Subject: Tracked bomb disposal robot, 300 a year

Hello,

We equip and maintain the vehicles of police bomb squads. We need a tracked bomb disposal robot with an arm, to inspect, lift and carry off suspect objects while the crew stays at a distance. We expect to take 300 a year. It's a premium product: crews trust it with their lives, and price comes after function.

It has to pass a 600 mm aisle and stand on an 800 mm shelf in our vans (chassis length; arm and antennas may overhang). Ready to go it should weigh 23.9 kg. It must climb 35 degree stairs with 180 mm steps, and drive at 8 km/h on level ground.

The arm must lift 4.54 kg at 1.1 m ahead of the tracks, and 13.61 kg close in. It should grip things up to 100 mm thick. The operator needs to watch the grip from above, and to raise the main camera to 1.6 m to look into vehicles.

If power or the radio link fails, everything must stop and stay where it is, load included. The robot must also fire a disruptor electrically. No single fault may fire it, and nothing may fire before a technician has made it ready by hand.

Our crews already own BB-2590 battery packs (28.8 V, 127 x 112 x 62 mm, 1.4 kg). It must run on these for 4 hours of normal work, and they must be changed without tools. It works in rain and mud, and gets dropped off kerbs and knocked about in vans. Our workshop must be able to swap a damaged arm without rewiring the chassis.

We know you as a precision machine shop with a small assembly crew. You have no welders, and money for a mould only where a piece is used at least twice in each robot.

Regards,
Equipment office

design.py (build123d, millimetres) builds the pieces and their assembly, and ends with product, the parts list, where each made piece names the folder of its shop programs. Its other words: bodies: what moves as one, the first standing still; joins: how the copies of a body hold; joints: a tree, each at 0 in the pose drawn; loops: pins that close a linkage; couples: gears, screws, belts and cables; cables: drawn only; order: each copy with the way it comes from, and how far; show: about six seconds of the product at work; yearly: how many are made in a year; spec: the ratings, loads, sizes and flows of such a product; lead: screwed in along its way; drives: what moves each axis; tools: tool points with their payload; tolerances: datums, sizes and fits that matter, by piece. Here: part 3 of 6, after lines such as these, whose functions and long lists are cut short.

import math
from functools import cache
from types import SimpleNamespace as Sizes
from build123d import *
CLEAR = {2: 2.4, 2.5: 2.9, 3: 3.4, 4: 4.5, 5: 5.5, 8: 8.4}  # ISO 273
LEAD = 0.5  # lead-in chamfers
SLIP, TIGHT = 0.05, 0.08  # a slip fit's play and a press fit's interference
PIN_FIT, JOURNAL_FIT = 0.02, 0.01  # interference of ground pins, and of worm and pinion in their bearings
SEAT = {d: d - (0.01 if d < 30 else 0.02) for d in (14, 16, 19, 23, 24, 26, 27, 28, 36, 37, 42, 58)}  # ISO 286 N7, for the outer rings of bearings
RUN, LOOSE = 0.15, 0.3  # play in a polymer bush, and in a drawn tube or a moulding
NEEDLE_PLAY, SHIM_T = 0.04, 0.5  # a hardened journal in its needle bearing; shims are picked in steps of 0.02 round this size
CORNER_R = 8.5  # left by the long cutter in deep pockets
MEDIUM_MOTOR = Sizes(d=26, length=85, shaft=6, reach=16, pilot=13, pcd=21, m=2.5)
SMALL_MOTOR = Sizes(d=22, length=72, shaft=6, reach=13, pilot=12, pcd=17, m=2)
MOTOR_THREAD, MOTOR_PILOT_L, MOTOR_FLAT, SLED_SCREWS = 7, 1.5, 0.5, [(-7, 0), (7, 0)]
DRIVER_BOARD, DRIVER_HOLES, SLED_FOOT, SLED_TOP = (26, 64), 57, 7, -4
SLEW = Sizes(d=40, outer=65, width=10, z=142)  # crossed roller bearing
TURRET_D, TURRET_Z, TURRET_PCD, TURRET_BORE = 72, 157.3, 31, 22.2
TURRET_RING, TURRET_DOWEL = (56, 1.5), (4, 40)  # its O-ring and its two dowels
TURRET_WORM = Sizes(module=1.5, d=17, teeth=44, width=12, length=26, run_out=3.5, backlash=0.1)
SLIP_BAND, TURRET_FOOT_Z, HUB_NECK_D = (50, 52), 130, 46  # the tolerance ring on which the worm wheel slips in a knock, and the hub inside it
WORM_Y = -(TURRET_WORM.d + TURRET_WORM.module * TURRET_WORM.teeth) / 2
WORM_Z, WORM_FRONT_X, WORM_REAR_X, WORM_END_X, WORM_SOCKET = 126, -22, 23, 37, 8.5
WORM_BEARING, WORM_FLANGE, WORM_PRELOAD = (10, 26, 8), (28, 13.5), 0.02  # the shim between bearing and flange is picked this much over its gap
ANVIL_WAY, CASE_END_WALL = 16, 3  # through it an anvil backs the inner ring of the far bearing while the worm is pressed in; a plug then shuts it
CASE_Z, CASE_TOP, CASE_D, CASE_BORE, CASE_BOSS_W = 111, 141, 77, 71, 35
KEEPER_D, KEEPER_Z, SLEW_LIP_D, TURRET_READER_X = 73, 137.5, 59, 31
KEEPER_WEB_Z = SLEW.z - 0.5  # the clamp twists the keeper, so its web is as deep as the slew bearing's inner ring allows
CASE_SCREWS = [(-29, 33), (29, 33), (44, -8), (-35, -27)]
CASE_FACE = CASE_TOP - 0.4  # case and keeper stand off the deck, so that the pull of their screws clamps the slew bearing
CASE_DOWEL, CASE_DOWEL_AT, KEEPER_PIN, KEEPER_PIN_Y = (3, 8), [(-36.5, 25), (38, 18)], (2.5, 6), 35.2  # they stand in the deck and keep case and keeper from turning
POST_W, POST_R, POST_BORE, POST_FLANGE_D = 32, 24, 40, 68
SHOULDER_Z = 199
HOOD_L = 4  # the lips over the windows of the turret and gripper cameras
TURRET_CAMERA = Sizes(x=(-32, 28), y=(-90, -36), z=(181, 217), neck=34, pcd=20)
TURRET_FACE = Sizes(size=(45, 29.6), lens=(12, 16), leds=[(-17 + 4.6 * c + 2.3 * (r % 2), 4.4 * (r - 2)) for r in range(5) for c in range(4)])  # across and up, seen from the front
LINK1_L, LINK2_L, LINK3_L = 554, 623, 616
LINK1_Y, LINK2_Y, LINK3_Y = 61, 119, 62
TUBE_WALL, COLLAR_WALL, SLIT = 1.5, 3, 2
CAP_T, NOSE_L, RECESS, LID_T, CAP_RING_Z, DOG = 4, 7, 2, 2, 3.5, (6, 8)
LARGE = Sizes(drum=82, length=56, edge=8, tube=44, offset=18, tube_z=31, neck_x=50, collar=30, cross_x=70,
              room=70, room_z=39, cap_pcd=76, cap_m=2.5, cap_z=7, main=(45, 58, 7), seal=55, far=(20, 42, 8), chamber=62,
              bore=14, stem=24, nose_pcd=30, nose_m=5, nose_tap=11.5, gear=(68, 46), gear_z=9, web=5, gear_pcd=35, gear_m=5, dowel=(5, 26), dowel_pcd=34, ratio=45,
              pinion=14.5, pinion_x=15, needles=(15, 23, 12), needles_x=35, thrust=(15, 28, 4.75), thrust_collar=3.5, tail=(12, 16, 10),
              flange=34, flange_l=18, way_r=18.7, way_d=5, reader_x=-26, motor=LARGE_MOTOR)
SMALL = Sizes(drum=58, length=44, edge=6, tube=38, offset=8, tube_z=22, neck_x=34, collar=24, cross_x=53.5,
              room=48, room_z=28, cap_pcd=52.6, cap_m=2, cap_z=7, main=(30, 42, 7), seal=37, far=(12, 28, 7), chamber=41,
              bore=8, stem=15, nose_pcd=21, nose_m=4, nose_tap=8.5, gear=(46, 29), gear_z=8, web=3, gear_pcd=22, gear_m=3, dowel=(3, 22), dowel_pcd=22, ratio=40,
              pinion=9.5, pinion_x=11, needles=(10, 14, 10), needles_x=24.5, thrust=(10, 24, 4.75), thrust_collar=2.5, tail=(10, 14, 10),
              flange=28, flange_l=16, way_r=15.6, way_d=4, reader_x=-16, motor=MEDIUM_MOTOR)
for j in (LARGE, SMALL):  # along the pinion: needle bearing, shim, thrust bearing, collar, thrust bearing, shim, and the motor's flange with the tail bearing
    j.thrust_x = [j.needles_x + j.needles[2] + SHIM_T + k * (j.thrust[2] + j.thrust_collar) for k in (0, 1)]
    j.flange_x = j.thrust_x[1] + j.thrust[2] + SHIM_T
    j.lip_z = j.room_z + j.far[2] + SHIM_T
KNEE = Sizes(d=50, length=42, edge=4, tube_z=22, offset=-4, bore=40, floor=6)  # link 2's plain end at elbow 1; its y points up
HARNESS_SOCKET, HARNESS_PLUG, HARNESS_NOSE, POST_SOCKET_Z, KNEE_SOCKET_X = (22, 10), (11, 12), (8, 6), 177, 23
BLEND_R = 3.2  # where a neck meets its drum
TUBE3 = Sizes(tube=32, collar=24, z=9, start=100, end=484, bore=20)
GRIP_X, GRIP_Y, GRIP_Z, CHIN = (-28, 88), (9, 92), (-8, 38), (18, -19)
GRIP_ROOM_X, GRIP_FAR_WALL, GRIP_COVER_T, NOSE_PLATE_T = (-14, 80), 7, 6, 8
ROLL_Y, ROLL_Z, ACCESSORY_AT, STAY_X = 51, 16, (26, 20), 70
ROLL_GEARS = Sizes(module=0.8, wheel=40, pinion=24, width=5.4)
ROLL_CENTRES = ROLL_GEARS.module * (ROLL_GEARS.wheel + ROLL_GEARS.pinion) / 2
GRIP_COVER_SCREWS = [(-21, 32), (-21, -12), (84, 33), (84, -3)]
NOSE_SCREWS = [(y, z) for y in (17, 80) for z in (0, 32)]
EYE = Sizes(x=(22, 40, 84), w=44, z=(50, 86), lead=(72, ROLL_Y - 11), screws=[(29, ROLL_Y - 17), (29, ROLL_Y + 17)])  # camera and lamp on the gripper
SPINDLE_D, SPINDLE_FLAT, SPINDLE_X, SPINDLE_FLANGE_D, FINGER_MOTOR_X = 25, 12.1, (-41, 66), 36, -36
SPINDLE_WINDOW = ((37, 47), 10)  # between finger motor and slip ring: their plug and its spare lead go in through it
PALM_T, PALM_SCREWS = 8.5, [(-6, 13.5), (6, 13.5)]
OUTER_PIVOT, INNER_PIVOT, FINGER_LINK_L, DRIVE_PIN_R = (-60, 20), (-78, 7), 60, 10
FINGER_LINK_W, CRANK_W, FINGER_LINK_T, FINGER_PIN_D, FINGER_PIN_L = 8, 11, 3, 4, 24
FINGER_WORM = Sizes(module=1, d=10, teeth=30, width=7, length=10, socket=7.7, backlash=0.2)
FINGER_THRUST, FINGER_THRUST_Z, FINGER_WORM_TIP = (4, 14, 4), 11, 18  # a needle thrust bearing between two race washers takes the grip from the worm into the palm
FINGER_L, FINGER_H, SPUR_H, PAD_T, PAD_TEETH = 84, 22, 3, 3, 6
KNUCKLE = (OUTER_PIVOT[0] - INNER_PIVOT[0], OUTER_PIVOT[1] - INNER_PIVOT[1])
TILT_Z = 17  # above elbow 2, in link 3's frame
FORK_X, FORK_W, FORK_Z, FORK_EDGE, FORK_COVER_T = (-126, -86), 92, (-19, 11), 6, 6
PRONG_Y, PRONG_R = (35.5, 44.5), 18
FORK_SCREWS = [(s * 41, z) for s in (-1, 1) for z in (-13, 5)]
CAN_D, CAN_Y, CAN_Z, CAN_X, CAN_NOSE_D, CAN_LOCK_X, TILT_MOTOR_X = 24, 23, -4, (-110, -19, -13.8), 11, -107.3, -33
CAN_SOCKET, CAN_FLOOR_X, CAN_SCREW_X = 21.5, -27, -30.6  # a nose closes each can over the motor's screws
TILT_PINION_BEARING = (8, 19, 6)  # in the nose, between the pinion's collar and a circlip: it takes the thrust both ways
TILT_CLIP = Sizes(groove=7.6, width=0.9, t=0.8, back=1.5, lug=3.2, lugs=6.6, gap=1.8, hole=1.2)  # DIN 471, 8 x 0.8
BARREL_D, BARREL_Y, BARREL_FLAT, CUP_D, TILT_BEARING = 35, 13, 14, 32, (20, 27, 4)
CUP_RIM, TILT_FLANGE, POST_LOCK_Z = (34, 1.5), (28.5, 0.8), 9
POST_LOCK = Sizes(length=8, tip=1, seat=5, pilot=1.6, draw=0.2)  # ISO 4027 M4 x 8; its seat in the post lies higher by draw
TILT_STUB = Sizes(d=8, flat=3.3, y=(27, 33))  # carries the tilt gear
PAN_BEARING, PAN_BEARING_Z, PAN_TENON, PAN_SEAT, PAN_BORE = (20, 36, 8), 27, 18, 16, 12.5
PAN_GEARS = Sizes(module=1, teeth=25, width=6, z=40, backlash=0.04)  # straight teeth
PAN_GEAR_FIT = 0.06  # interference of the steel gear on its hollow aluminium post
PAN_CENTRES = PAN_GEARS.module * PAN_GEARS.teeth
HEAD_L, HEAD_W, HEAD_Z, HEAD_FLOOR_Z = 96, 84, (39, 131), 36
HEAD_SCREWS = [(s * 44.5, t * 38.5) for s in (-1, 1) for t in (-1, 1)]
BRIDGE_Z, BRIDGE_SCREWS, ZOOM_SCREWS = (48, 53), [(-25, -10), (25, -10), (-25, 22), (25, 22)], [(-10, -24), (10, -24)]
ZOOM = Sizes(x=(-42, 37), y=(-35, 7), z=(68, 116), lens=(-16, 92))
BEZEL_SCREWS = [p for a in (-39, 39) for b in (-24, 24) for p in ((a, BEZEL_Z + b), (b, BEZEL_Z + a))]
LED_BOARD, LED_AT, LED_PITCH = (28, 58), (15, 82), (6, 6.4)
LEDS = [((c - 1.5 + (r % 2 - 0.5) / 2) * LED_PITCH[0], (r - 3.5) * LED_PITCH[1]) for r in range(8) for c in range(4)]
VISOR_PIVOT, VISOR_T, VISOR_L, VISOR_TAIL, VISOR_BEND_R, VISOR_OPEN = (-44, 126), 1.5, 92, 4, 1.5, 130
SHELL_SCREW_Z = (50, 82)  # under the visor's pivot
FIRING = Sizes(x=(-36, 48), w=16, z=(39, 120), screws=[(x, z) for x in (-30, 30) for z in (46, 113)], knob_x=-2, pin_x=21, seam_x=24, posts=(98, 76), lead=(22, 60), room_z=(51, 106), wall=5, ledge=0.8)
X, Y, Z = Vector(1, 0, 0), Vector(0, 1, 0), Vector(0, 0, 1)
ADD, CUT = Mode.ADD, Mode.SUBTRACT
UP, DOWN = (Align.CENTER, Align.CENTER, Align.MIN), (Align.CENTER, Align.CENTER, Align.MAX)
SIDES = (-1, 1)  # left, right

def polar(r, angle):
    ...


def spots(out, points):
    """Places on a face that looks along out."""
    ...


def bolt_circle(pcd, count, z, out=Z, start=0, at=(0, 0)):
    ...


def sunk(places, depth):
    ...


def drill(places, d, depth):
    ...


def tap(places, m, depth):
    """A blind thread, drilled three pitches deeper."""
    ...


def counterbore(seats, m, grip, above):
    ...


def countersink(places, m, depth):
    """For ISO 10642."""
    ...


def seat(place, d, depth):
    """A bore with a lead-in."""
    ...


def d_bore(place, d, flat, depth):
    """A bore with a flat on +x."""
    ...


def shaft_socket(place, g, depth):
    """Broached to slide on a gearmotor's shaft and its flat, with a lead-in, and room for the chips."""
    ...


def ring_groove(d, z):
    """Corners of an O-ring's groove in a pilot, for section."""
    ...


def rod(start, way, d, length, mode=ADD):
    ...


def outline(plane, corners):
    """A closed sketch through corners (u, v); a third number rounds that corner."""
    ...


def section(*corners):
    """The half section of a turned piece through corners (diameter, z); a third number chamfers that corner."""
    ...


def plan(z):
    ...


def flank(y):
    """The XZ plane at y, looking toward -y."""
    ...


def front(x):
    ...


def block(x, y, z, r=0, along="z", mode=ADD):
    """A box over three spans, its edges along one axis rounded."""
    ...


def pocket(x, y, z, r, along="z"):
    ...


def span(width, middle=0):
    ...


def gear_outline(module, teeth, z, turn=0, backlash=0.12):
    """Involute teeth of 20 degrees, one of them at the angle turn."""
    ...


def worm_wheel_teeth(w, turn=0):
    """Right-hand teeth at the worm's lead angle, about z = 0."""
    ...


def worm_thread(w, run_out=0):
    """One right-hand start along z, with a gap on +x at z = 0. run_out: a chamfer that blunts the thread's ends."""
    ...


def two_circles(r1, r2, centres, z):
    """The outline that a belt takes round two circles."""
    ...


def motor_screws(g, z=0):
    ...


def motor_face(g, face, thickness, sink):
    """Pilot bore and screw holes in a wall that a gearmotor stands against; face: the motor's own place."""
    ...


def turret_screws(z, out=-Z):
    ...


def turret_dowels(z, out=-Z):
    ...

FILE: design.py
def make_turret_hub():
    """It clamps the slew bearing's inner ring."""
    (low, high), fit = span(TURRET_WORM.width, WORM_Z), SLEW.d + SLIP
    with BuildPart() as hub:
        revolve(section((23, low + 2), (42, low + 2), (42, low - 2), (56, low - 2), (56, low), (SLIP_BAND[0], low), (SLIP_BAND[0], high + 0.2, LEAD), (HUB_NECK_D, high + 0.2), (HUB_NECK_D, SLEW.z, 0.3),
                        (fit, SLEW.z, LEAD), (fit, TURRET_FOOT_Z), (23, TURRET_FOOT_Z)), Axis.Z)
        drill(turret_screws(low + 2), CLEAR[4], TURRET_FOOT_Z - low - 2)
        drill(turret_dowels(low + 2), TURRET_DOWEL[0] + SLIP, TURRET_FOOT_Z - low - 2)
    return hub.part


def make_turret_wheel():
    """The hob goes straight across; wheel and worm are then run in until the flanks bear in a line"""
    w = TURRET_WORM
    with BuildPart() as wheel:
        add(worm_wheel_teeth(w))
        seat(spots(-Z, [(0, 0, -w.width / 2)])[0], SLIP_BAND[1], w.width)
    return wheel.part


def make_slew_keeper():
    """It clamps the slew bearing's outer ring, centres the gear case on it, and carries the turret's read head."""
    fit, step, notch = SLEW.outer - SLIP, CASE_FACE, KEEPER_PIN[0] + SLIP
    with BuildPart() as keeper:
        revolve(section((HUB_NECK_D + 2, KEEPER_Z), (KEEPER_D - SLIP, KEEPER_Z, LEAD), (KEEPER_D - SLIP, step), (fit, step), (fit, SLEW.z, 0.3), (SLEW_LIP_D, SLEW.z), (SLEW_LIP_D, KEEPER_WEB_Z), (HUB_NECK_D + 2, KEEPER_WEB_Z)), Axis.Z)
        drill(spots(-Z, [(TURRET_READER_X, 0, KEEPER_Z)]), 2, SLEW.z - KEEPER_Z)
        pocket(span(notch), (KEEPER_PIN_Y - notch / 2 - 0.2, KEEPER_D), (KEEPER_Z, step), notch / 2 - 0.01)
    return keeper.part


def make_turret_worm():
    """Its shoulders bear on the inner rings of its two bearings."""
    w, root, d, width = TURRET_WORM, TURRET_WORM.d - 2.6 * TURRET_WORM.module, WORM_BEARING[0] + JOURNAL_FIT, WORM_BEARING[2]
    with BuildPart() as worm:
        revolve(section((0, WORM_FRONT_X - width), (d, WORM_FRONT_X - width, LEAD), (d, WORM_FRONT_X), (root, WORM_FRONT_X), (root, WORM_REAR_X), (d, WORM_REAR_X), (d, WORM_END_X, LEAD), (0, WORM_END_X)), Axis.Z)
        add(worm_thread(w, w.run_out))
        shaft_socket(Pos(0, 0, WORM_END_X) * Rot(0, 0, 180), MEDIUM_MOTOR, WORM_SOCKET)
    return worm.part


WORM_MOTOR_X = WORM_REAR_X + WORM_BEARING[2] + SHIM_T + WORM_FLANGE[1]


def worm_flange_screw():
    """Countersunk, so that it holds the flange against the worm's thrust without play."""
    return spots(-Y, [(WORM_MOTOR_X - WORM_FLANGE[1] / 2, WORM_Y - CASE_BOSS_W / 2, WORM_Z)])


def make_worm_flange():
    """Along z from the gearmotor's face to the shim on the outer ring of the worm's bearing."""
    (d, length), g, lip = WORM_FLANGE, MEDIUM_MOTOR, WORM_BEARING[1] - 4.5
    with BuildPart() as flange:
        revolve(section((g.pilot + 0.1, 0), (d - SLIP, 0), (d - SLIP, length, LEAD), (lip, length), (lip, length - 1), (g.pilot + 0.1, length - 1)), Axis.Z)
        counterbore(motor_screws(g, 5), g.m, 5, length - 5)
        drill(spots(X, [(d / 2, 0, length / 2)]), 5, d / 2)
    return flange.part


def case_lead_hole():
    return spots(X, [(CASE_D / 2, 8, KEEPER_Z - 4)])


def anvil_way():
    return spots(-X, [(WORM_FRONT_X - WORM_BEARING[2] - CASE_END_WALL, WORM_Y, WORM_Z)])[0]


def make_gear_case():
    rear, stop, (outer, inner) = WORM_MOTOR_X + 2, WORM_FRONT_X - WORM_BEARING[2], span(CASE_BOSS_W, WORM_Y)
    end = stop - CASE_END_WALL
    with BuildPart() as case:
        with BuildSketch(plan(CASE_Z)) as body:
            Circle(CASE_D / 2)
            add(outline(Plane.XY, [(end, outer, 2), (rear, outer, 2), (rear, inner, 2), (0, inner), (end, 0)]))
            fillet([v for v in body.vertices() if abs(math.hypot(v.X, v.Y) - CASE_D / 2) < 0.01 and v.Y < -5], 4.2)
        extrude(amount=CASE_FACE - CASE_Z)
        extrude(outline(plan(CASE_TOP - 5), [(-40.5, 40, 9), (35, 40, 7), (52, -14, 5), (rear - 1, inner - 2), (-20, -36), (-40.5, -36, 6)]), CASE_FACE - CASE_TOP + 5)
        drill(spots(Z, [(x, y, CASE_TOP) for x, y in CASE_DOWEL_AT]), CASE_DOWEL[0] + SLIP, 5)
        drill([Pos(0, 0, CASE_TOP)], CASE_BORE, CASE_TOP - CASE_Z - 2)
        drill([Pos(0, 0, CASE_TOP)], KEEPER_D, CASE_TOP - KEEPER_Z)
        drill([Pos(0, 0, CASE_Z + 2)], 8.2, 2)
        for d, x in ((WORM_FLANGE[0], WORM_REAR_X + WORM_BEARING[2] - SHIM_T), (SEAT[WORM_BEARING[1]], stop), (21, stop - 1)):
            drill(spots(X, [(rear, WORM_Y, WORM_Z)]), d, rear - x)
        drill([anvil_way()], ANVIL_WAY, CASE_END_WALL)
        countersink(worm_flange_screw(), 5, 5)
        drill(case_lead_hole(), 3, 6)
        counterbore(case_seats(), 4, 5, CASE_TOP - 5 - CASE_Z)
    return case.part


def case_seats():
    return spots(-Z, [(x, y, CASE_TOP - 5) for x, y in CASE_SCREWS])


POST_FACE_Y = LINK1_Y - LARGE.tube_z - NOSE_L + RECESS


def nose_screws(j, floor):
    """Seats of the screws that hold the next link on a joint's shaft, in the joint's frame."""
    return bolt_circle(j.nose_pcd, 6, -NOSE_L - floor, -Z, 30)


def dowels(j, z):
    """They carry a joint's torque from its ring gear through its shaft into the next link."""
    return bolt_circle(j.dowel_pcd, 3, z, start=60)


def nose_socket(j, joint, floor):
    """Where a joint's shaft is let in, dowelled and screwed on."""
    seat(joint * Pos(0, 0, RECESS - NOSE_L), j.main[0] + SLIP, RECESS)
    drill([joint * Pos(0, 0, -NOSE_L)], j.bore, floor)
    drill([joint * p for p in nose_screws(j, floor)], CLEAR[j.nose_m], floor)
    drill([joint * p for p in dowels(j, -NOSE_L)], j.dowel[0] + SLIP, floor)


def make_turret_post():
    with BuildPart() as post:
        with BuildSketch(flank(POST_W / 2)):
            with Locations((0, SHOULDER_Z)):
                Circle(POST_R)
                Rectangle(2 * POST_R, SHOULDER_Z - TURRET_Z, align=(Align.CENTER, Align.MAX))
        extrude(amount=POST_W)
        fillet([e for e in post.faces().sort_by(Axis.Y)[0].edges() if e.center().Z > TURRET_Z + 1], 3)
        rod((0, POST_W / 2, SHOULDER_Z), Y, POST_FLANGE_D, POST_FACE_Y - POST_W / 2)
        chamfer(post.faces().sort_by(Axis.Y)[-1].edges(), 1)
        nose_socket(LARGE, frame((0, LINK1_Y - LARGE.tube_z, SHOULDER_Z), X, Y), KNEE.floor)
        seat(spots(-Y, [(0, -POST_W / 2, SHOULDER_Z)])[0], POST_BORE, POST_W / 2 + POST_FACE_Y - RECESS - KNEE.floor)
        foot = spots(-Z, [(0, 0, TURRET_Z)])
        drill(foot, 25, 2.2)
        drill(foot, HARNESS_SOCKET[0], POST_SOCKET_Z - TURRET_Z)
        drill(foot, LARGE.bore, SHOULDER_Z - TURRET_Z - 15)
        tap(turret_screws(TURRET_Z), 4, 12)
        drill(turret_dowels(TURRET_Z), TURRET_DOWEL[0] + 0.1, 7)
        drill(spots(X, [(POST_R, -11, SHOULDER_Z)]), 3, 5)
    return post.part


NECK_END = -TURRET_CAMERA.y[1] - POST_W / 2
NECK_FLOOR = NECK_END - 4


def neck_screws(z):
    return bolt_circle(TURRET_CAMERA.pcd, 3, z, -Z, 90)


def make_camera_neck():
    """Along z, from the post's face out to the camera."""
    c, fit = TURRET_CAMERA, POST_BORE - SLIP
    with BuildPart() as neck:
        revolve(section((28, -9), (fit, -9, LEAD), (fit, 0), (43, 0), (43, 3, 1), (c.neck, 3), (c.neck, NECK_END), (8, NECK_END), (8, NECK_FLOOR), (28, NECK_FLOOR)), Axis.Z)
        drill(neck_screws(NECK_FLOOR), CLEAR[3], NECK_END - NECK_FLOOR)
    return neck.part


NECK = Plane((0, -POST_W / 2, SHOULDER_Z), X, -Y).location


def make_turret_camera():
    """A lens beside a field of LEDs, on a face at z = -2."""
    f = TURRET_FACE
    with BuildPart() as camera:
        block(span(f.size[0]), span(f.size[1]), (-38, -2), CORNER_R + 0.1)
        with Locations((f.lens[0], 0, -2)):
            Cylinder(f.lens[1] / 2, 2, align=UP)
        drill([Pos(f.lens[0], 0, 0)], f.lens[1] - 4, 1)
        with Locations(*[(x, y, -2) for x, y in f.leds]):
            Cylinder(1.5, 1.5, align=UP)
    return camera.part


def make_turret_camera_case():
    c = TURRET_CAMERA
    with BuildPart() as case:
        block((c.x[0] - HOOD_L, c.x[1]), c.y, c.z, 3, "x")
        block((c.x[0] - HOOD_L, c.x[0]), c.y, (c.z[0], c.z[1] - 4), mode=CUT)
        pocket((c.x[0] - HOOD_L, c.x[0] + 2.5), (c.y[0] + 1.5, c.y[1] - 1.5), (c.z[0] + 1.5, c.z[1] - 1.5), 2.5, "x")
        pocket((c.x[0], c.x[1] - 2), (c.y[0] + 3, c.y[1] - 4.5), (c.z[0] + 3, c.z[1] - 3), CORNER_R, "x")
        drill([NECK * p for p in neck_screws(NECK_END)], 3, 6)
        drill([NECK * p for p in spots(-Z, [(0, 0, NECK_END)])], 8, 6)
    return case.part


# ================================================================ arm joints
def frame(origin, x_dir, z_dir):
    return Plane(origin, x_dir, z_dir).location


def along_tube(j, x):
    """On the tube's axis in a joint's frame: z away from the joint, x toward the link's underside."""
    return frame((x, j.offset, j.tube_z), Y, X)


def spigot(tube, start, length):
    """What a tube is clamped on, along z from the place start."""
    fit = tube - 2 * TUBE_WALL - LOOSE
    with BuildPart(mode=Mode.PRIVATE) as part:
        revolve(section((0, 0), (fit, 0), (fit, length + 2, LEAD), (0, length + 2)), Axis.Z)
    add(start * part.part)


def drum_with_neck(d, length, edge, j, tube, neck_x):
    with BuildPart() as part:
        Cylinder(d / 2, length, align=UP, rotation=(0, 0, 180))
        fillet(part.edges().sort_by(Axis.Z)[-1], edge)
        with Locations(frame((0, j.offset, j.tube_z), -Y, X)):
            Cylinder(tube / 2, neck_x, align=UP)
        on_neck = lambda p: abs(math.hypot(p.Y - j.offset, p.Z - j.tube_z) - tube / 2) < 0.01
        fillet([e for e in part.edges() if e.geom_type == GeomType.BSPLINE and on_neck(e @ 0.5)], BLEND_R)
    return part.part


def cap_screws(j, z):
    return bolt_circle(j.cap_pcd, 6, z, -Z, 15)


def thrust_dogs(j, r):
    """Two hardened pins, shut in by the tube, stand out of the motor's flange into the spigot and take the pinion's thrust; r from the tube's axis."""
    return spots(-Y, [(j.cross_x, j.offset - r, j.tube_z)]) + spots(-Z, [(j.cross_x, j.offset, j.tube_z - r)])


def joint_housing(j):
    lip, end = j.lip_z, j.neck_x + j.collar + 2
    mouth = [along_tube(j, end)]
    with BuildPart() as housing:
        add(drum_with_neck(j.drum, j.length, j.edge, j, j.tube, j.neck_x))
        spigot(j.tube, along_tube(j, j.neck_x), j.collar)
        seat(Rot(180, 0, 0), j.room, j.room_z)
        seat(Pos(0, 0, j.room_z) * Rot(180, 0, 0), SEAT[j.far[1]], lip - j.room_z)
        top = [Pos(0, 0, j.length)]
        drill(top, j.chamber + 2, LID_T)
        drill(top, j.chamber, j.length - lip - 1)
        drill(top, j.far[1] - 3, j.length - lip)
        drill(mouth, j.flange, end - j.flange_x + 0.3)
        drill(mouth, j.thrust[1] + 0.2, end - j.thrust_x[0] + SHIM_T)
        drill(mouth, SEAT[j.needles[1]], end - j.needles_x)
        drill(mouth, j.pinion + 1.5, end - j.pinion_x + 1)
        # The harness passes the motor in a slot, and goes on through the neck into the chamber under the lid.
        pocket((j.neck_x + 0.5, end + 5), span(j.way_d + 0.6, j.offset), (j.tube_z + j.way_r - j.way_d / 2 - 0.5, j.length), j.way_d / 2 + 0.2)
        drill(spots(X, [(j.neck_x + 5, j.offset, j.tube_z + j.way_r)]), j.way_d, j.neck_x - 10)
        drill(spots(Y, [(j.cross_x, j.offset + j.tube / 2, j.tube_z)]), CLEAR[4], j.tube / 2 - j.flange / 2 + 1)
        drill(thrust_dogs(j, j.tube / 2), DOG[0] + PIN_FIT, j.tube / 2 - j.flange / 2 + 1)
        tap(cap_screws(j, 0), j.cap_m, 7)
        tap([Pos(j.reader_x, 0, lip + 1)], 2, 3.7)
    return housing.part


def joint_cap(j):
    fit, bore = j.room - SLIP, SEAT[j.main[1]]
    with BuildPart() as cap:
        revolve(section((j.seal, -CAP_T, LEAD), (j.drum, -CAP_T, 0.3), (j.drum, 0), (fit, 0), *ring_groove(fit, CAP_RING_Z), (fit, j.cap_z, LEAD),
                        (bore, j.cap_z, LEAD), (bore, -SHIM_T), (j.seal, -SHIM_T)), Axis.Z)
        counterbore(cap_screws(j, -2), j.cap_m, 2, 2)
    return cap.part


def gear_screws(j, z):
    return bolt_circle(j.gear_pcd, 3, z)


def joint_shaft(j):
    d, end = j.main[0], j.room_z + j.far[2]
    with BuildPart() as shaft:
        revolve(section((j.bore, -NOSE_L, LEAD), (d, -NOSE_L, LEAD), (d, j.cap_z), (d + 4, j.cap_z), (d + 4, j.gear_z), (j.stem - SLIP, j.gear_z), (j.stem - SLIP, j.room_z, 0.3),
                        (j.far[0], j.room_z), (j.far[0], end, 0.3), (j.bore, end, LEAD)), Axis.Z)
        tap(nose_screws(j, 0), j.nose_m, j.nose_tap)
        tap(gear_screws(j, j.gear_z), j.gear_m, 1.5 * j.gear_m + 1.2)
        drill(dowels(j, j.gear_z), j.dowel[0] - PIN_FIT, j.gear_z + NOSE_L)
    return shaft.part


def lid(d):
    with BuildPart() as part:
        revolve(section((0, 0), (d - 0.1, 0, 0.3), (d - 0.1, LID_T), (0, LID_T)), Axis.Z)
    return part.part


def motor_flange(j):
    """Along z from the gearmotor's face to the shim of the outer thrust bearing; it holds the pinion's tail bearing."""
    g, fit, (d, cup, width), length = j.motor, j.flange - SLIP, j.tail, j.flange_l
    with BuildPart() as flange:
        revolve(section((g.pilot + 0.1, 0), (fit, 0), (fit, length, LEAD), (SEAT[cup], length, 0.3), (SEAT[cup], length - width), (d + 1, length - width), (d + 1, 2), (g.pilot + 0.1, 2)), Axis.Z)
        counterbore(motor_screws(g, 5), g.m, 5, length - 5)
        drill(flange_threads(j, X), 4, j.flange / 2)
        drill(flange_threads(j, -X, Y), DOG[0] + PIN_FIT, j.flange / 2 - dog_r(j) + DOG[1])
    return flange.part


def dog_r(j):
    return j.tube / 2 - TUBE_WALL - 0.3


def flange_threads(j, *ways):
    return [p for way in ways for p in spots(way, [way * j.flange / 2 + (motor_x(j) - j.cross_x) * Z])]


def motor_x(j):
    return j.flange_x + j.flange_l


def make_large_housing():
    return joint_housing(LARGE)


def make_small_housing():
    return joint_housing(SMALL)


def make_large_cap():
    return joint_cap(LARGE)


def make_small_cap():
    return joint_cap(SMALL)


def make_large_shaft():
    return joint_shaft(LARGE)


def make_small_shaft():
    return joint_shaft(SMALL)


def make_large_lid():
    return lid(LARGE.chamber + 2)


def make_small_lid():
    return lid(SMALL.chamber + 2)


def make_large_motor_flange():
    return motor_flange(LARGE)


def make_small_motor_flange():
    return motor_flange(SMALL)


def make_ring_gear(j):
    """The hypoid wheel, drawn plain to the tips of its teeth"""
    (outer, inner), top = j.gear, j.tube_z - j.pinion / 2 - 0.3
    with BuildPart() as gear:
        revolve(section((j.stem, j.gear_z), (outer, j.gear_z, LEAD), (outer, top - 1), (outer - 3, top), (inner, top), (inner, j.gear_z + j.web), (j.stem, j.gear_z + j.web)), Axis.Z)
        drill(gear_screws(j, j.gear_z + j.web), CLEAR[j.gear_m], j.web)
        drill(dowels(j, j.gear_z + j.web), j.dowel[0] + SLIP, j.web)
    return gear.part


def make_hypoid_pinion(j):
    """Its journals and the faces of its collar are the hardened tracks of the needle bearings."""
    d, end = j.needles[0], motor_x(j) - 5
    near, far = j.thrust_x[0] + j.thrust[2] + NEEDLE_PLAY / 2, j.thrust_x[1] - NEEDLE_PLAY / 2
    tail = [(d, j.flange_x - 1), (j.tail[0], j.flange_x - 1)] * (j.tail[0] < d)
    with BuildPart() as pinion:
        revolve(section((0, j.pinion_x), (j.pinion - 2, j.pinion_x), (j.pinion, j.pinion_x + 8), (j.pinion, j.needles_x - 0.5), (d, j.needles_x), (d, near), (j.thrust[1] - 1, near), (j.thrust[1] - 1, far),
                        (d, far), *tail, (j.tail[0], end, 0.3), (0, end)), Axis.Z)
        d_bore(Pos(0, 0, end), j.motor.shaft, j.motor.shaft / 2 - MOTOR_FLAT, j.motor.reach - 4.5)
    return pinion.part


def sled_posts():
    return spots(Y, [(0, SLED_TOP, -SLED_FOOT - DRIVER_BOARD[1] / 2 + s * DRIVER_HOLES / 2) for s in SIDES])


def make_board_sled():
    """Behind a gearmotor, from its rear face at z = 0."""
    w, under = DRIVER_BOARD[0], SLED_TOP - 5.5
    with BuildPart() as sled:
        block(span(w - 2), (under, 3.5), (-3, 0))
        block(span(w - 2), (under, under + 1.5), (-SLED_FOOT - DRIVER_BOARD[1], -3))
        block(span(6), (under, SLED_TOP), (sled_posts()[1].position.Z, -3))
        with Locations(*sled_posts()):
            Cylinder(3, 4, align=DOWN)
        drill(sled_posts(), 2.5, 5.5)
        drill(spots(Z, [(x, y, 0) for x, y in SLED_SCREWS]), CLEAR[2.5], 3)
    return sled.part


def make_bumper():
    """A rubber pad on a drum: the drum's axis is z and the pad lies on -y."""
    r = LARGE.drum / 2
    with BuildPart() as pad:
        with BuildSketch(flank(3 - r)):
            SlotOverall(36, 15, rotation=90)
        extrude(amount=6)
        fillet(pad.faces().sort_by(Axis.Y)[0].edges(), 1.5)
        Cylinder(r, 40, mode=CUT)
    return pad.part


def make_tube_pad():
    with BuildPart() as pad:
        revolve(section((SMALL.tube, 0), (SMALL.tube + 1.6, 0), (SMALL.tube + 1.6, 32), (SMALL.tube, 32)), Axis.Z, 75)
    return pad.part


def make_knee():
    """Link 2's end on the shaft of elbow 1, its face at z = 0."""
    k, j = KNEE, SMALL
    end = j.neck_x + j.collar + 2
    with BuildPart() as knee:
        neck, rim, back = j.tube - 6, j.tube + 0.8, j.neck_x - 1.5
        add(drum_with_neck(k.d, k.length, k.edge, k, neck, j.neck_x))
        with Locations(frame((back, k.offset, k.tube_z), -Y, X)):
            Cylinder(rim / 2, j.neck_x - back, align=UP)
        fillet([e for e in knee.edges().filter_by(GeomType.CIRCLE) if abs(e.radius - neck / 2) < 0.01 and abs(e.arc_center.X - back) < 0.01], BLEND_R)
        spigot(j.tube, along_tube(k, j.neck_x), j.collar)
        nose_socket(LARGE, Pos(0, 0, RECESS - NOSE_L) * Rot(180, 0, 0), k.floor)
        top = [Pos(0, 0, k.length)]
        drill(top, k.bore, k.length - RECESS - k.floor)
        drill(top, k.bore + 1.6, LID_T)
        drill([along_tube(k, end)], HARNESS_SOCKET[0], end - KNEE_SOCKET_X)
        drill([along_tube(k, end)], LARGE.bore, end - 8)
        drill(spots(-Y, [(j.cross_x, k.offset - j.tube / 2, k.tube_z)]), 4, j.tube / 2 - 10)
    return knee.part


def make_harness_socket():
    """Its mouth lies at z = 0."""
    d, length = HARNESS_SOCKET
    with BuildPart() as socket:
        revolve(section((0, -length), (d - 0.1, -length), (d - 0.1, 0, LEAD), (0, 0)), Axis.Z)
        drill([Pos()], *HARNESS_NOSE)
    return socket.part


def make_knee_lid():
    return lid(KNEE.bore + 1.6)


def tube(d, length, cross):
    with BuildPart() as part:
        revolve(section((d - 2 * TUBE_WALL, 0), (d, 0), (d, length), (d - 2 * TUBE_WALL, length)), Axis.Z)
        drill(spots(X, [(d / 2, 0, z) for z in (cross, length - cross)]), CLEAR[4], 3)
        for z in (0, length):  # slit under the collars
            pocket((-d, 0), span(3), span(2 * cross + 10, z), 1.49, "x")
    return part.part


TUBE_SIZES = [(LARGE.tube, LINK1_L - 2 * LARGE.neck_x, LARGE.cross_x - LARGE.neck_x), (SMALL.tube, LINK2_L - 2 * SMALL.neck_x, SMALL.cross_x - SMALL.neck_x),
              (TUBE3.tube, TUBE3.end - TUBE3.start, TUBE3.collar / 2)]


def make_lower_tube():
    return tube(*TUBE_SIZES[0])


def make_middle_tube():
    return tube(*TUBE_SIZES[1])


def make_upper_tube():
    return tube(*TUBE_SIZES[2])


def clamp_screws(d, length):
    return spots(Y, [(-d / 2 - 4, 6, length / 2 + s * length / 4) for s in SIDES])


def cross_screw(d, z):
    return spots(X, [(d / 2 + COLLAR_WALL - 0.5, 0, z)])


def collar(d, length, cross):
    """A slit clamp along z, its lug on -x and its cross screw on +x."""
    r = d / 2 + COLLAR_WALL
    with BuildPart() as part:
        with BuildSketch():
            Circle(r)
            add(outline(Plane.XY, [(-r - 4.5, -6, 1.5), (-r + 6, -6), (-r + 6, 6), (-r - 4.5, 6, 1.5)]))
            fillet([v for v in vertices() if abs(math.hypot(v.X, v.Y) - r) < 0.01 and v.X < 0], 3.2)
        extrude(amount=length)
        seat(Pos(0, 0, length), d, length)
        block((-r - 5, 0), span(SLIT), (0, length), mode=CUT)
        counterbore(clamp_screws(d, length), 3, 6, 10)
        drill(clamp_screws(d, length), 3, 16)
        drill(cross_screw(d, cross), CLEAR[4], COLLAR_WALL + 1)
        drill(sunk(cross_screw(d, cross), -1), 8, 1)
    return part.part


def make_lower_collar():
    return collar(LARGE.tube, LARGE.collar, TUBE_SIZES[0][2])


def make_middle_collar():
    return collar(SMALL.tube, SMALL.collar, TUBE_SIZES[1][2])


def make_upper_collar():
    return collar(TUBE3.tube, TUBE3.collar, TUBE_SIZES[2][2])


# ================================================================ gripper
GEAR_ROOM_X = GRIP_X[0] + 6
ROLL_MOTOR = frame((GRIP_ROOM_X[0], ROLL_Y - ROLL_CENTRES, ROLL_Z), Y, -X)
ELBOW2_SOCKET = frame((0, LINK2_Y - SMALL.tube_z, 0), X, Y)
ELBOW2_FLOOR = GRIP_FAR_WALL - RECESS

def gripper_side(y, bottom):
    (x0, x1), top = GRIP_X, GRIP_Z[1]
    return outline(flank(y), [(x0, CHIN[1], 2), (CHIN[0], CHIN[1], 5), (CHIN[0] + 8, bottom, 5), (x1, bottom), (x1, top), (x0, top)])


def grip_cover_screws(y):
    return spots(-Y, [(x, y, z) for x, z in GRIP_COVER_SCREWS])


def nose_plate_screws(x):
    return spots(-X, [(x, y, z) for y, z in NOSE_SCREWS])


def eye_screws(z):
    return spots(Z, [(x, y, z) for x, y in EYE.screws])


def make_gripper_housing():
    t, room_y, face = TUBE3, (GRIP_Y[0], GRIP_Y[1] - GRIP_FAR_WALL), spots(-X, [(GRIP_X[0], ROLL_Y, ROLL_Z)])
    end = t.start + t.collar + 2
    with BuildPart() as housing:
        extrude(gripper_side(GRIP_Y[1], GRIP_Z[0]), GRIP_Y[1] - GRIP_Y[0])
        rod((GRIP_X[1], LINK3_Y, t.z), X, t.tube, t.start - GRIP_X[1])
        spigot(t.tube, frame((t.start, LINK3_Y, t.z), Y, X), t.collar)
        pocket(GRIP_ROOM_X, room_y, (GRIP_Z[0] + 2.5, GRIP_Z[1] - 3), CORNER_R, "y")
        pocket((30, GRIP_ROOM_X[1]), (GRIP_Y[0], GRIP_Y[1] - 4), (GRIP_Z[0] + 2.5, GRIP_Z[1] - 3), CORNER_R, "y")  # the far wall is thinner behind the elbow's socket
        pocket((GRIP_ROOM_X[0], CHIN[0] - 2), room_y, (CHIN[1] + 2.5, 20), CORNER_R, "y")
        drill(spots(X, [(end, LINK3_Y, t.z)]), t.bore, end - GRIP_ROOM_X[1] + 4)
        drill(spots(-Z, [(t.start + t.collar / 2, LINK3_Y, t.z - t.tube / 2)]), 4, 8)
        nose_socket(SMALL, ELBOW2_SOCKET, ELBOW2_FLOOR)
        drill(face, SEAT[37], GEAR_ROOM_X + 7 - GRIP_X[0])
        drill(face, 34, GRIP_ROOM_X[0] + 4 - GRIP_X[0])
        drill(spots(-X, [(GRIP_X[0], ROLL_Y - ROLL_CENTRES, ROLL_Z)]), 23, GEAR_ROOM_X - GRIP_X[0])
        motor_face(SMALL_MOTOR, ROLL_MOTOR, GRIP_ROOM_X[0] - GEAR_ROOM_X, 2.3)
        tap(nose_plate_screws(GRIP_X[0]), 2.5, 5)
        tap(grip_cover_screws(GRIP_Y[0]), 2.5, 5)
        drill(eye_screws(GRIP_Z[1]), 2.5, 3)
        drill([Pos(*EYE.lead, GRIP_Z[1])], 8, 7)
        drill([Pos(STAY_X, ROLL_Y, GRIP_Z[1])], 3, 3)
        drill(spots(X, [(GRIP_X[1], *ACCESSORY_AT)]), 6, 10)
    return housing.part


def make_gripper_cover():
    outside = GRIP_Y[0] - GRIP_COVER_T
    with BuildPart() as cover:
        extrude(gripper_side(GRIP_Y[0], GRIP_Z[0]), 2)
        extrude(outline(front(GRIP_X[0]), [(GRIP_Y[0], 1), (outside, 1), (outside, GRIP_Z[1], 3), (GRIP_Y[0], GRIP_Z[1])]), GRIP_X[1] - GRIP_X[0])
        pocket(GRIP_ROOM_X, (outside + 1.5, GRIP_Y[0]), (4, GRIP_Z[1] - 4), 5, "y")
        counterbore(grip_cover_screws(GRIP_Y[0] - 2), 2.5, 2, GRIP_COVER_T)
    return cover.part


def make_nose_plate():
    x = (GRIP_X[0] - NOSE_PLATE_T, GRIP_X[0])
    with BuildPart() as plate:
        block((x[1] - 4, x[1]), (GRIP_Y[0], GRIP_Y[1] - 4), (GRIP_Z[0], GRIP_Z[1]), 3, "x")
        rod((x[1], ROLL_Y, ROLL_Z), -X, 42, NOSE_PLATE_T)
        seat(spots(X, [(x[1], ROLL_Y, ROLL_Z)])[0], SEAT[37], 7)
        rod((x[1], ROLL_Y, ROLL_Z), -X, 34, NOSE_PLATE_T, CUT)
        drill(nose_plate_screws(x[1] - 4), CLEAR[2.5], 4)
    return plate.part


def make_accessory_socket():
    with BuildPart() as socket:
        block(span(30), span(24), (0, 4), 3)
        revolve(section((0, 4), (14, 4), (14, 8, 1), (0, 8)), Axis.Z)
        Cylinder(2.9, GRIP_X[1] - GRIP_ROOM_X[1], align=DOWN)  # its insulating shank, through the housing's wall
    return socket.part


def make_gripper_camera_case():
    (step, face, rear), y, (low, top) = EYE.x, span(EYE.w, ROLL_Y), EYE.z
    with BuildPart() as case:
        extrude(outline(flank(y[1]), [(step, GRIP_Z[1]), (rear, GRIP_Z[1]), (rear, top + 4), (face - 3 - HOOD_L, top), (face - 3 - HOOD_L, top - 2), (face - 3, top - 2, 3.2), (face, low, 3.2),
                                      (step, low)]), EYE.w)
        fillet([e for e in case.faces().sort_by(Axis.Z)[-1].edges() if abs(e.center().Y - ROLL_Y) > 1], 1.8)
        pocket((face + 4, rear - 2), (y[0] + 2, y[1] - 2), (GRIP_Z[1], top - 2), 5.5)
        pocket((step, face - 3), span(26, ROLL_Y), (GRIP_Z[1] + 2, low - 2), 2, "x")
        pocket((face - 10, face + 2), (y[0] + 3, y[1] - 3), (low + 4, top - 3), 2.5, "x")
        drill(spots(-X, [(face + 2, ROLL_Y, (low + top) / 2)]), 20, 4)
        drill(spots(-X, [(face - 3, ROLL_Y, GRIP_Z[1] + 6)]), 5, 8)
        counterbore(eye_screws(low - 3), 2.5, low - 3 - GRIP_Z[1], 3)
    return case.part


def palm_screws(x):
    return spots(-X, [(x, s * y, s * z) for s in (1, -1) for y, z in PALM_SCREWS])


def make_roll_spindle():
    """Along z, toward the fingers."""
    (tip, tail), wall, bore = (-x for x in SPINDLE_X), -FINGER_MOTOR_X, SMALL_MOTOR.d + 0.2
    ring = NOSE_PLATE_T - 1 - GRIP_X[0]
    with BuildPart() as spindle:
        revolve(section((bore, tail), (SPINDLE_D, tail, LEAD), (SPINDLE_D, ring), (27, ring), (27, ring + 1.5), (SPINDLE_FLANGE_D, ring + 1.5), (SPINDLE_FLANGE_D, tip, LEAD), (0, tip), (0, wall), (bore, wall)), Axis.Z)
        block((SPINDLE_FLAT, SPINDLE_D), span(SPINDLE_D), (tail, -GRIP_X[0]), mode=CUT)
        pocket((0, SPINDLE_D), span(SPINDLE_WINDOW[1]), [-x for x in SPINDLE_WINDOW[0]], 2.2, "x")
        motor_face(SMALL_MOTOR, Pos(0, 0, wall), tip - wall, 2.3)
        drill(spots(Z, [(s * y, s * z, tip) for s in SIDES for y, z in PALM_SCREWS]), 2.5, tip - ring)
    return spindle.part


def make_roll_gear():
    g = ROLL_GEARS
    with BuildPart() as gear:
        extrude(gear_outline(g.module, g.wheel, 0.3), g.width)
        Cylinder(14.2, g.width + 0.6, align=UP)
        d_bore(Pos(0, 0, g.width + 0.6), SPINDLE_D + SLIP, SPINDLE_FLAT + SLIP, g.width + 0.6)
    return gear.part


def small_pinion(module, teeth, width, backlash=0.12):
    with BuildPart() as pinion:
        extrude(gear_outline(module, teeth, 0, 0, backlash), width)
        shaft_socket(Pos(0, 0, width), SMALL_MOTOR, width)
    return pinion.part


def make_roll_pinion():
    return small_pinion(ROLL_GEARS.module, ROLL_GEARS.pinion, ROLL_GEARS.width)


def make_palm_half():
    (ox, oy), (ix, iy), base = OUTER_PIVOT, INNER_PIVOT, SPINDLE_X[0]
    wall, tip = ox - FINGER_THRUST_Z - FINGER_THRUST[2] - NEEDLE_PLAY, ox - FINGER_WORM_TIP - 0.3
    half = [(base, 13), (ox + 6, oy + 5, 4), (ox - 5, oy + 5, 4), (ox - 5, 16, 2.2), (ix - 4.5, iy + 4, 4)]
    with BuildPart() as palm:
        extrude(outline(Plane.XY, half + [(c[0], -c[1], *c[2:]) for c in half[::-1]]), PALM_T)
        block((base - 4, base), span(20), (PALM_T, 17))
        drill(spots(-Z, [(ox, s * oy, 0) for s in SIDES]), 33.4, FINGER_WORM.width / 2 + 0.1)
        pocket((wall, base + 3), span(FINGER_THRUST[1] + 0.4), (0, FINGER_THRUST[1] / 2 + 0.2), 2.2)
        pocket((wall, wall + 5), span(FINGER_THRUST[1] + 5), (0, FINGER_THRUST[1] / 2 + 0.2), 2.2)
        rod((wall + 1, 0, 0), -X, 4.1, wall + 1 - tip, CUT)
        with Locations((tip, 0, 0)):
            Sphere(2.05, rotation=(0, 90, 0), mode=CUT)
        drill(spots(Z, [(x, s * y, PALM_T) for x, y in (OUTER_PIVOT, INNER_PIVOT) for s in SIDES]), FINGER_PIN_D + 0.05, PALM_T)
        drill(palm_screws(base - 4)[:2], CLEAR[2.5], 4)
    return palm.part


FINGER_WORM_START = OUTER_PIVOT[0] - SPINDLE_X[0] + 0.5


def make_finger_worm(stock=0):
    """About the middle of its thread, z toward the fingers. It slides on its motor's shaft, between the thrust bearing and a bronze washer. stock: left on the journal for grinding."""
    w, root, start, collar, journal = FINGER_WORM, FINGER_WORM.d - 2.6 * FINGER_WORM.module, FINGER_WORM_START, FINGER_THRUST[1] - 0.4, FINGER_THRUST[0] + stock
    with BuildPart() as worm:
        revolve(section((0, start), (collar, start), (collar, -10), (root, -10), (root, FINGER_THRUST_Z - 1.5), (collar, FINGER_THRUST_Z - 1.5), (collar, FINGER_THRUST_Z),
                        (journal, FINGER_THRUST_Z), (journal, FINGER_WORM_TIP, 0.3), (0, FINGER_WORM_TIP)), Axis.Z)
        add(worm_thread(w))
        shaft_socket(Pos(0, 0, start) * Rot(180, 0, 0), SMALL_MOTOR, w.socket)
    return worm.part


FINGER_WHEEL_PHASE = 90 / FINGER_WORM.teeth  # a quarter pitch from the drive pin, so that one wheel serves both sides


def make_finger_wheel():
    """The hob goes straight across; the bronze is then run in on the hardened worm until the flanks bear in a line"""
    w = FINGER_WORM
    with BuildPart() as wheel:
        add(worm_wheel_teeth(w, FINGER_WHEEL_PHASE))
        drill([Pos(0, 0, w.width / 2)], FINGER_PIN_D - PIN_FIT, w.width)
        drill([Pos(*polar(DRIVE_PIN_R, 0), w.width / 2)], FINGER_PIN_D - PIN_FIT, w.width)
    return wheel.part


def finger_link(driven):
    with BuildPart() as link:
        extrude(two_circles((CRANK_W if driven else FINGER_LINK_W) / 2, FINGER_LINK_W / 2, FINGER_LINK_L, 0), FINGER_LINK_T)
        drill([Pos(x, 0, FINGER_LINK_T) for x in (0, FINGER_LINK_L)], FINGER_PIN_D - PIN_FIT, FINGER_LINK_T)
        if driven:
            drill([Pos(DRIVE_PIN_R, 0, FINGER_LINK_T)], FINGER_PIN_D - PIN_FIT, FINGER_LINK_T)
    return link.part


def make_outer_link():
    return finger_link(True)


def make_inner_link():
    return finger_link(False)


def make_finger():
    """About its inner pin; it grips toward -y."""
    (kx, ky), back, tip = KNUCKLE, PAD_T - INNER_PIVOT[1], -FINGER_L
    with BuildPart() as finger:
        extrude(outline(plan(-FINGER_H / 2), [(-7, back), (-7, 6), (tip / 2, 6.5, 20), (tip, 1.5, 1), (tip, -INNER_PIVOT[1]), (tip + 4, -INNER_PIVOT[1]), (tip + 4, back, 1.6)]), FINGER_H)
        block((tip, tip + 3), (-INNER_PIVOT[1], 0), span(FINGER_H + 2 * SPUR_H))
        extrude(outline(plan(-PALM_T), [(-7, back), (3, back, 3), (kx + 6, ky - 1.5, 3), (kx + 1, ky + 6, 3), (-1, 6, 4), (-7, 6)]), 2 * PALM_T)
        drill(spots(Z, [(0, 0, PALM_T), (kx, ky, PALM_T)]), FINGER_PIN_D + 0.05, 2 * PALM_T)
        drill(spots(Y, [(-18 - 14 * k, 8, s * 6) for k in range(4) for s in SIDES]), 3, 13)
    return finger.part


def make_finger_pad():
    """Serrated, along the finger's inner face."""
    start, end, back = -8, 6 - FINGER_L, PAD_T - INNER_PIVOT[1]
    step = (end - start) / PAD_TEETH
    teeth = [(start + (k + u) * step, y) for k in range(PAD_TEETH) for u, y in ((0, back - 1.6), (0.35, back - PAD_T), (0.65, back - PAD_T))]
    with BuildPart() as pad:
        extrude(outline(plan(-FINGER_H / 2), [(start, back), *teeth, (end, back - 1.6), (end, back)]), FINGER_H)
    return pad.part


# ================================================================ fork, tilt and pan
def fork_screws(x):
    return spots(-X, [(x, y, z) for y, z in FORK_SCREWS])


def can_locks():
    return spots(-Z, [(CAN_LOCK_X, s * CAN_Y, FORK_Z[0]) for s in SIDES])


def make_fork():
    with BuildPart() as fork:
        block(FORK_X, span(FORK_W), FORK_Z, FORK_EDGE, "x")
        with BuildSketch(Plane.XZ) as prong:
            Circle(PRONG_R)
            with Locations((FORK_X[1] / 2, -7.5)):
                Rectangle(-FORK_X[1], 15)
            fillet([v for v in prong.vertices() if -PRONG_R - 1 < v.X < -5], 5.2)
        for s in SIDES:
            extrude(Pos(0, s * PRONG_Y[0], 0) * prong.sketch, PRONG_Y[1] - PRONG_Y[0], s * Y)
            face = spots(s * Y, [(0, s * PRONG_Y[1], 0)])
            drill(face, *CUP_RIM)
            drill(face, CUP_D, PRONG_Y[1] - PRONG_Y[0])
        pocket((FORK_X[0], CAN_X[0] - 1), span(2 * CAN_Y + 14), span(CAN_D, CAN_Z), 5, "x")
        drill(spots(-X, [(FORK_X[0], s * CAN_Y, CAN_Z) for s in SIDES]), CAN_D + SLIP, FORK_X[1] - FORK_X[0])
        pocket((FORK_X[0], FORK_X[1] - 2), span(16), span(CAN_D - 2, CAN_Z), 5.2, "x")
        tap(fork_screws(FORK_X[0]), 3, 7)
        drill(can_locks(), 3, 4)
    return fork.part


def make_fork_cover():
    t, x, z = TUBE3, FORK_X[0] - FORK_COVER_T, TUBE3.z - TILT_Z
    with BuildPart() as cover:
        with BuildSketch(front(x)) as face:
            with Locations((0, sum(FORK_Z) / 2)):
                RectangleRounded(FORK_W, FORK_Z[1] - FORK_Z[0], FORK_EDGE)
            with Locations((0, z)):
                Circle(t.tube / 2 + 1)
            fillet([v for v in face.vertices() if abs(v.Y - FORK_Z[0]) < 0.01 and abs(v.X) < t.tube], 5)
        extrude(amount=FORK_COVER_T)
        spigot(t.tube, frame((x, 0, z), Y, -X), t.collar)
        drill(spots(X, [(FORK_X[0], 0, z)]), t.bore, FORK_COVER_T + t.collar + 2)
        drill(spots(-Z, [(x - t.collar / 2, 0, z - t.tube / 2)]), 4, 8)
        counterbore(fork_screws(FORK_X[0] - 3), 3, 3, FORK_COVER_T - 3)
    return cover.part


def make_motor_can():
    (tail, face, nose), bore, pilot = CAN_X, SMALL_MOTOR.d + 0.2, SMALL_MOTOR.pilot + 0.1
    with BuildPart() as can:
        revolve(section((bore, tail), (CAN_D, tail, 0.3), (CAN_D, face), (CAN_SOCKET, face, 0.3), (CAN_SOCKET, CAN_FLOOR_X), (15, CAN_FLOOR_X), (15, CAN_SCREW_X), (pilot, CAN_SCREW_X),
                        (pilot, TILT_MOTOR_X), (bore, TILT_MOTOR_X)), Axis.Z)
        counterbore(motor_screws(SMALL_MOTOR, CAN_SCREW_X), 2, CAN_SCREW_X - TILT_MOTOR_X, CAN_FLOOR_X - CAN_SCREW_X)
        drill(spots(-Y, [(0, -CAN_D / 2, CAN_LOCK_X)]), 3.2, 2)  # for the tip of its set screw
    return can.part


def make_can_nose():
    """Bonded into its can, and shut in by the cup that it keys."""
    (tail, face, tip), (d, outer, width), fit, step = CAN_X, TILT_PINION_BEARING, CAN_SOCKET - SLIP, -CUP_D / 2 - SLIP
    shoulder = CAN_FLOOR_X + width
    with BuildPart() as nose:
        revolve(section((SEAT[outer], CAN_FLOOR_X, 0.3), (fit, CAN_FLOOR_X, 0.3), (fit, face), (CAN_D, face), (CAN_D, face + 1, LEAD), (14, face + 1), (14, step), (CAN_NOSE_D - SLIP, step),
                        (CAN_NOSE_D - SLIP, tip, 0.3), (8.6, tip), (8.6, shoulder + 1.3), (15, shoulder + 1.3), (15, shoulder), (SEAT[outer], shoulder)), Axis.Z)
    return nose.part


def tilt_cup(s):
    """Along z, outward from the middle of the fork. It slides in to its rim, and is turned by hand until the can's nose enters and keys it."""
    mouth, end, bore, fit, rim = BARREL_Y + 0.5 + TILT_FLANGE[1], PRONG_Y[1], SEAT[TILT_BEARING[1]], CUP_D - SLIP, CUP_RIM[0] - 0.2
    with BuildPart() as cup:
        revolve(section((bore, mouth, 0.3), (fit, mouth, LEAD), (fit, end - CUP_RIM[1]), (rim, end - CUP_RIM[1]), (rim, end, 0.3), (0, end), (0, end - 3), (bore, end - 3)), Axis.Z)
        drill(spots(-X, [(-CUP_D, -s * CAN_Z, CAN_Y)]), CAN_NOSE_D, CUP_D - 6)
    return cup.part


def make_left_cup():
    return tilt_cup(-1)


def make_right_cup():
    return tilt_cup(1)


def make_tilt_barrel():
    """Along z, its gear's stub on +z and the pan post's hole on +y."""
    d, shoulder, stub = TILT_BEARING[0], BARREL_Y + 0.5, TILT_STUB
    end, tip = shoulder + TILT_BEARING[2], stub.y[1] - 0.2
    with BuildPart() as barrel:
        revolve(section((13, -end, LEAD), (d, -end, 0.3), (d, -shoulder), (22.4, -shoulder), (22.4, -BARREL_Y), (BARREL_D, -BARREL_Y, LEAD), (BARREL_D, BARREL_Y, LEAD), (22.4, BARREL_Y),
                        (22.4, shoulder), (d, shoulder), (d, end, 0.3), (stub.d - SLIP, end), (stub.d - SLIP, tip, 0.3), (0, tip), (0, 6), (13, 6)), Axis.Z)
        tap([Pos(0, 0, tip)], 4, 8.5)
        block(span(stub.d), (stub.flat, stub.d), stub.y, mode=CUT)
        block(span(BARREL_D), (BARREL_FLAT, BARREL_D), span(2 * BARREL_Y), mode=CUT)
        seat(spots(Y, [(0, BARREL_FLAT, 0)])[0], PAN_TENON, BARREL_FLAT - 3)
        drill(spots(X, [(BARREL_D / 2, POST_LOCK_Z, 0)]), 4, BARREL_D)
    return barrel.part


def make_tilt_gear():
    face, (start, end) = CAN_Y + 3.3, TILT_STUB.y
    with BuildPart() as gear:
        revolve(section((0, start), (14, start), (14, face), (26, face), (26, face + 4), (14, face + 4), (14, end), (0, end)), Axis.Z)
        d_bore(Pos(0, 0, end) * Rot(0, 0, 90), TILT_STUB.d, TILT_STUB.flat, end - start)
    return gear.part


def make_tilt_pinion():
    """It slides on its motor's shaft, which carries only its torque."""
    (d, outer, width), clip, end = TILT_PINION_BEARING, -CAN_FLOOR_X, -TILT_MOTOR_X - 3.5
    collar = clip - width
    with BuildPart() as pinion:
        revolve(section((0, 6.5), (5, 6.5), (6, 10), (6, 14), (8.5, 14), (8.5, collar - 1), (10, collar - 1), (10, collar), (d, collar), (d, clip), (TILT_CLIP.groove, clip),
                        (TILT_CLIP.groove, clip + TILT_CLIP.width), (d, clip + TILT_CLIP.width), (d, end, 0.3), (0, end)), Axis.Z)
        d_bore(Pos(0, 0, end), SMALL_MOTOR.shaft + SLIP, (SMALL_MOTOR.shaft + SLIP) / 2 - MOTOR_FLAT, SMALL_MOTOR.reach - 3)
    return pinion.part


def post_locks(r, above=0):
    """Two set screws reach through the barrel; their points wedge in the post's seats and draw it down on its shoulder."""
    return [p for s in SIDES for p in spots(s * X, [(s * r, 0, POST_LOCK_Z + above)])]


def make_cone_screw():
    k = POST_LOCK
    with BuildPart() as screw:
        revolve(section((0, -k.length), (k.tip, -k.length), (4, (4 - k.tip) / 2 - k.length), (4, 0), (0, 0)), Axis.Z)
        with BuildSketch():
            RegularPolygon(1, 6, major_radius=False)
        extrude(amount=-2.5, mode=CUT)
    return screw.part


def make_pan_post():
    d, top, step = PAN_BEARING[0], PAN_GEARS.z + PAN_GEARS.width, PAN_BEARING_Z + PAN_BEARING[2] - 0.2
    with BuildPart() as post:
        revolve(section((PAN_BORE, 4, LEAD), (PAN_TENON - SLIP, 4, LEAD), (PAN_TENON - SLIP, BARREL_FLAT), (25, BARREL_FLAT), (25, PAN_BEARING_Z), (d, PAN_BEARING_Z), (d, step, 0.3),
                        (PAN_SEAT + PAN_GEAR_FIT, step), (PAN_SEAT + PAN_GEAR_FIT, top, 0.3), (PAN_BORE, top)), Axis.Z)
        seats = post_locks((PAN_TENON - SLIP) / 2, POST_LOCK.draw)
        drill(seats, POST_LOCK.pilot, PAN_TENON / 2)
        with Locations(*seats):
            Cone(POST_LOCK.pilot / 2, POST_LOCK.seat / 2, (POST_LOCK.seat - POST_LOCK.pilot) / 2, align=DOWN, mode=CUT)
    return post.part


def make_pan_gear():
    g, foot = PAN_GEARS, PAN_BEARING_Z + PAN_BEARING[2]
    with BuildPart() as gear:
        extrude(gear_outline(g.module, g.teeth, g.z, 0, g.backlash), g.width)
        rod((0, 0, foot), Z, 22.4, g.z - foot)
        seat(Pos(0, 0, foot) * Rot(180, 0, 0), PAN_SEAT, g.z + g.width - foot)
    return gear.part


def make_pan_pinion():
    return small_pinion(PAN_GEARS.module, PAN_GEARS.teeth, PAN_GEARS.width, PAN_GEARS.backlash)


# ================================================================ head
def under_head(points, z):
    return spots(-Z, [(x, y, z) for x, y in points])


def make_head_base():
    with BuildPart() as base:
        block(span(HEAD_L), span(HEAD_W), (HEAD_FLOOR_Z, HEAD_Z[0]), 3)
        rod((0, 0, PAN_BEARING_Z - 1), Z, 44, HEAD_FLOOR_Z - PAN_BEARING_Z + 1)
        seat(Pos(0, 0, HEAD_Z[0]), SEAT[PAN_BEARING[1]], HEAD_Z[0] - PAN_BEARING_Z)
        drill([Pos(0, 0, PAN_BEARING_Z)], 32, 1)
        drill(under_head(HEAD_SCREWS + BRIDGE_SCREWS, HEAD_FLOOR_Z), CLEAR[2.5], HEAD_Z[0] - HEAD_FLOOR_Z)
    return base.part


PAN_MOTOR = frame((0, PAN_CENTRES, BRIDGE_Z[1]), X, -Z)


def make_head_bridge():
    """Carries the pan motor and the camera over the gears; three feet keep the pan bearing in its seat"""
    foot = PAN_BEARING_Z + PAN_BEARING[2] + 0.1
    with BuildPart() as bridge:
        block(span(58), (-32, 37), BRIDGE_Z, 4)
        for x, y in BRIDGE_SCREWS:
            rod((x, y, HEAD_Z[0]), Z, 7, BRIDGE_Z[0] - HEAD_Z[0])
        with Locations(*bolt_circle(PAN_BEARING[1] - 3.4, 3, foot, start=30)):
            Cylinder(1.5, BRIDGE_Z[0] - foot, align=UP)
        block(span(30), (-30, -18), (BRIDGE_Z[1], ZOOM.z[0]), 3)
        motor_face(SMALL_MOTOR, PAN_MOTOR, BRIDGE_Z[1] - BRIDGE_Z[0], 2.3)
        drill([Pos(0, 0, BRIDGE_Z[1])], 6.2, BRIDGE_Z[1] - BRIDGE_Z[0])
        tap(under_head(BRIDGE_SCREWS, HEAD_Z[0]), 2.5, 6)
        drill(under_head(ZOOM_SCREWS, BRIDGE_Z[0]), CLEAR[3], ZOOM.z[0] - BRIDGE_Z[0])
    return bridge.part


def make_zoom_camera():
    with BuildPart() as camera:
        block((ZOOM.x[0] + 8, ZOOM.x[1]), ZOOM.y, ZOOM.z, 2, "x")
        rod((ZOOM.x[0] + 8, *ZOOM.lens), -X, 34, 8)
        drill(spots(-X, [(ZOOM.x[0], *ZOOM.lens)]), 28, 2)
        drill(under_head(ZOOM_SCREWS, ZOOM.z[0]), 3, 6)
    return camera.part


def bezel_screws(x):
    return spots(-X, [(x, y, z) for y, z in BEZEL_SCREWS])


def firing_screws(y):
    return spots(-Y, [(x, y, z) for x, z in FIRING.screws])


def visor_pivots(y):
    return [p for s in SIDES for p in spots(s * Y, [(VISOR_PIVOT[0], s * y, VISOR_PIVOT[1])])]


def shell_screws():
    return spots(-Y, [(VISOR_PIVOT[0], -HEAD_W / 2, z) for z in SHELL_SCREW_Z])


def make_head_shell():
    face = -HEAD_L / 2
    with BuildPart() as shell:
        block(span(HEAD_L), span(HEAD_W), HEAD_Z)
        fillet(shell.edges().filter_by(Axis.Z).group_by(Axis.X)[-1], 3)
        pocket((face + 3, HEAD_L / 2 - 2), (3 - HEAD_W / 2, HEAD_W / 2 - 2), (HEAD_Z[0], HEAD_Z[1] - 2), 10.5)
        pocket((face, face + 9), span(30, ZOOM.lens[0]), span(34, ZOOM.lens[1]), 3, "x")
        drill(spots(-X, [(face, LED_AT[0] - u, LED_AT[1] + v) for u, v in LEDS]), 4.4, 3)
        tap(under_head(HEAD_SCREWS, HEAD_Z[0]), 2.5, 6)
        drill([p for p in bezel_screws(face) if abs(p.position.Y) < 30], 2, 3)
        tap([p for p in bezel_screws(face) if abs(p.position.Y) > 30], 2, 3.6)
        drill(firing_screws(-HEAD_W / 2), 2.5, 3)
        drill(spots(-Y, [(FIRING.lead[0], -HEAD_W / 2, FIRING.lead[1])]), 8, 3)
        tap(visor_pivots(HEAD_W / 2), 3, 4.5)
        tap(shell_screws(), 3, 5)
    return shell.part
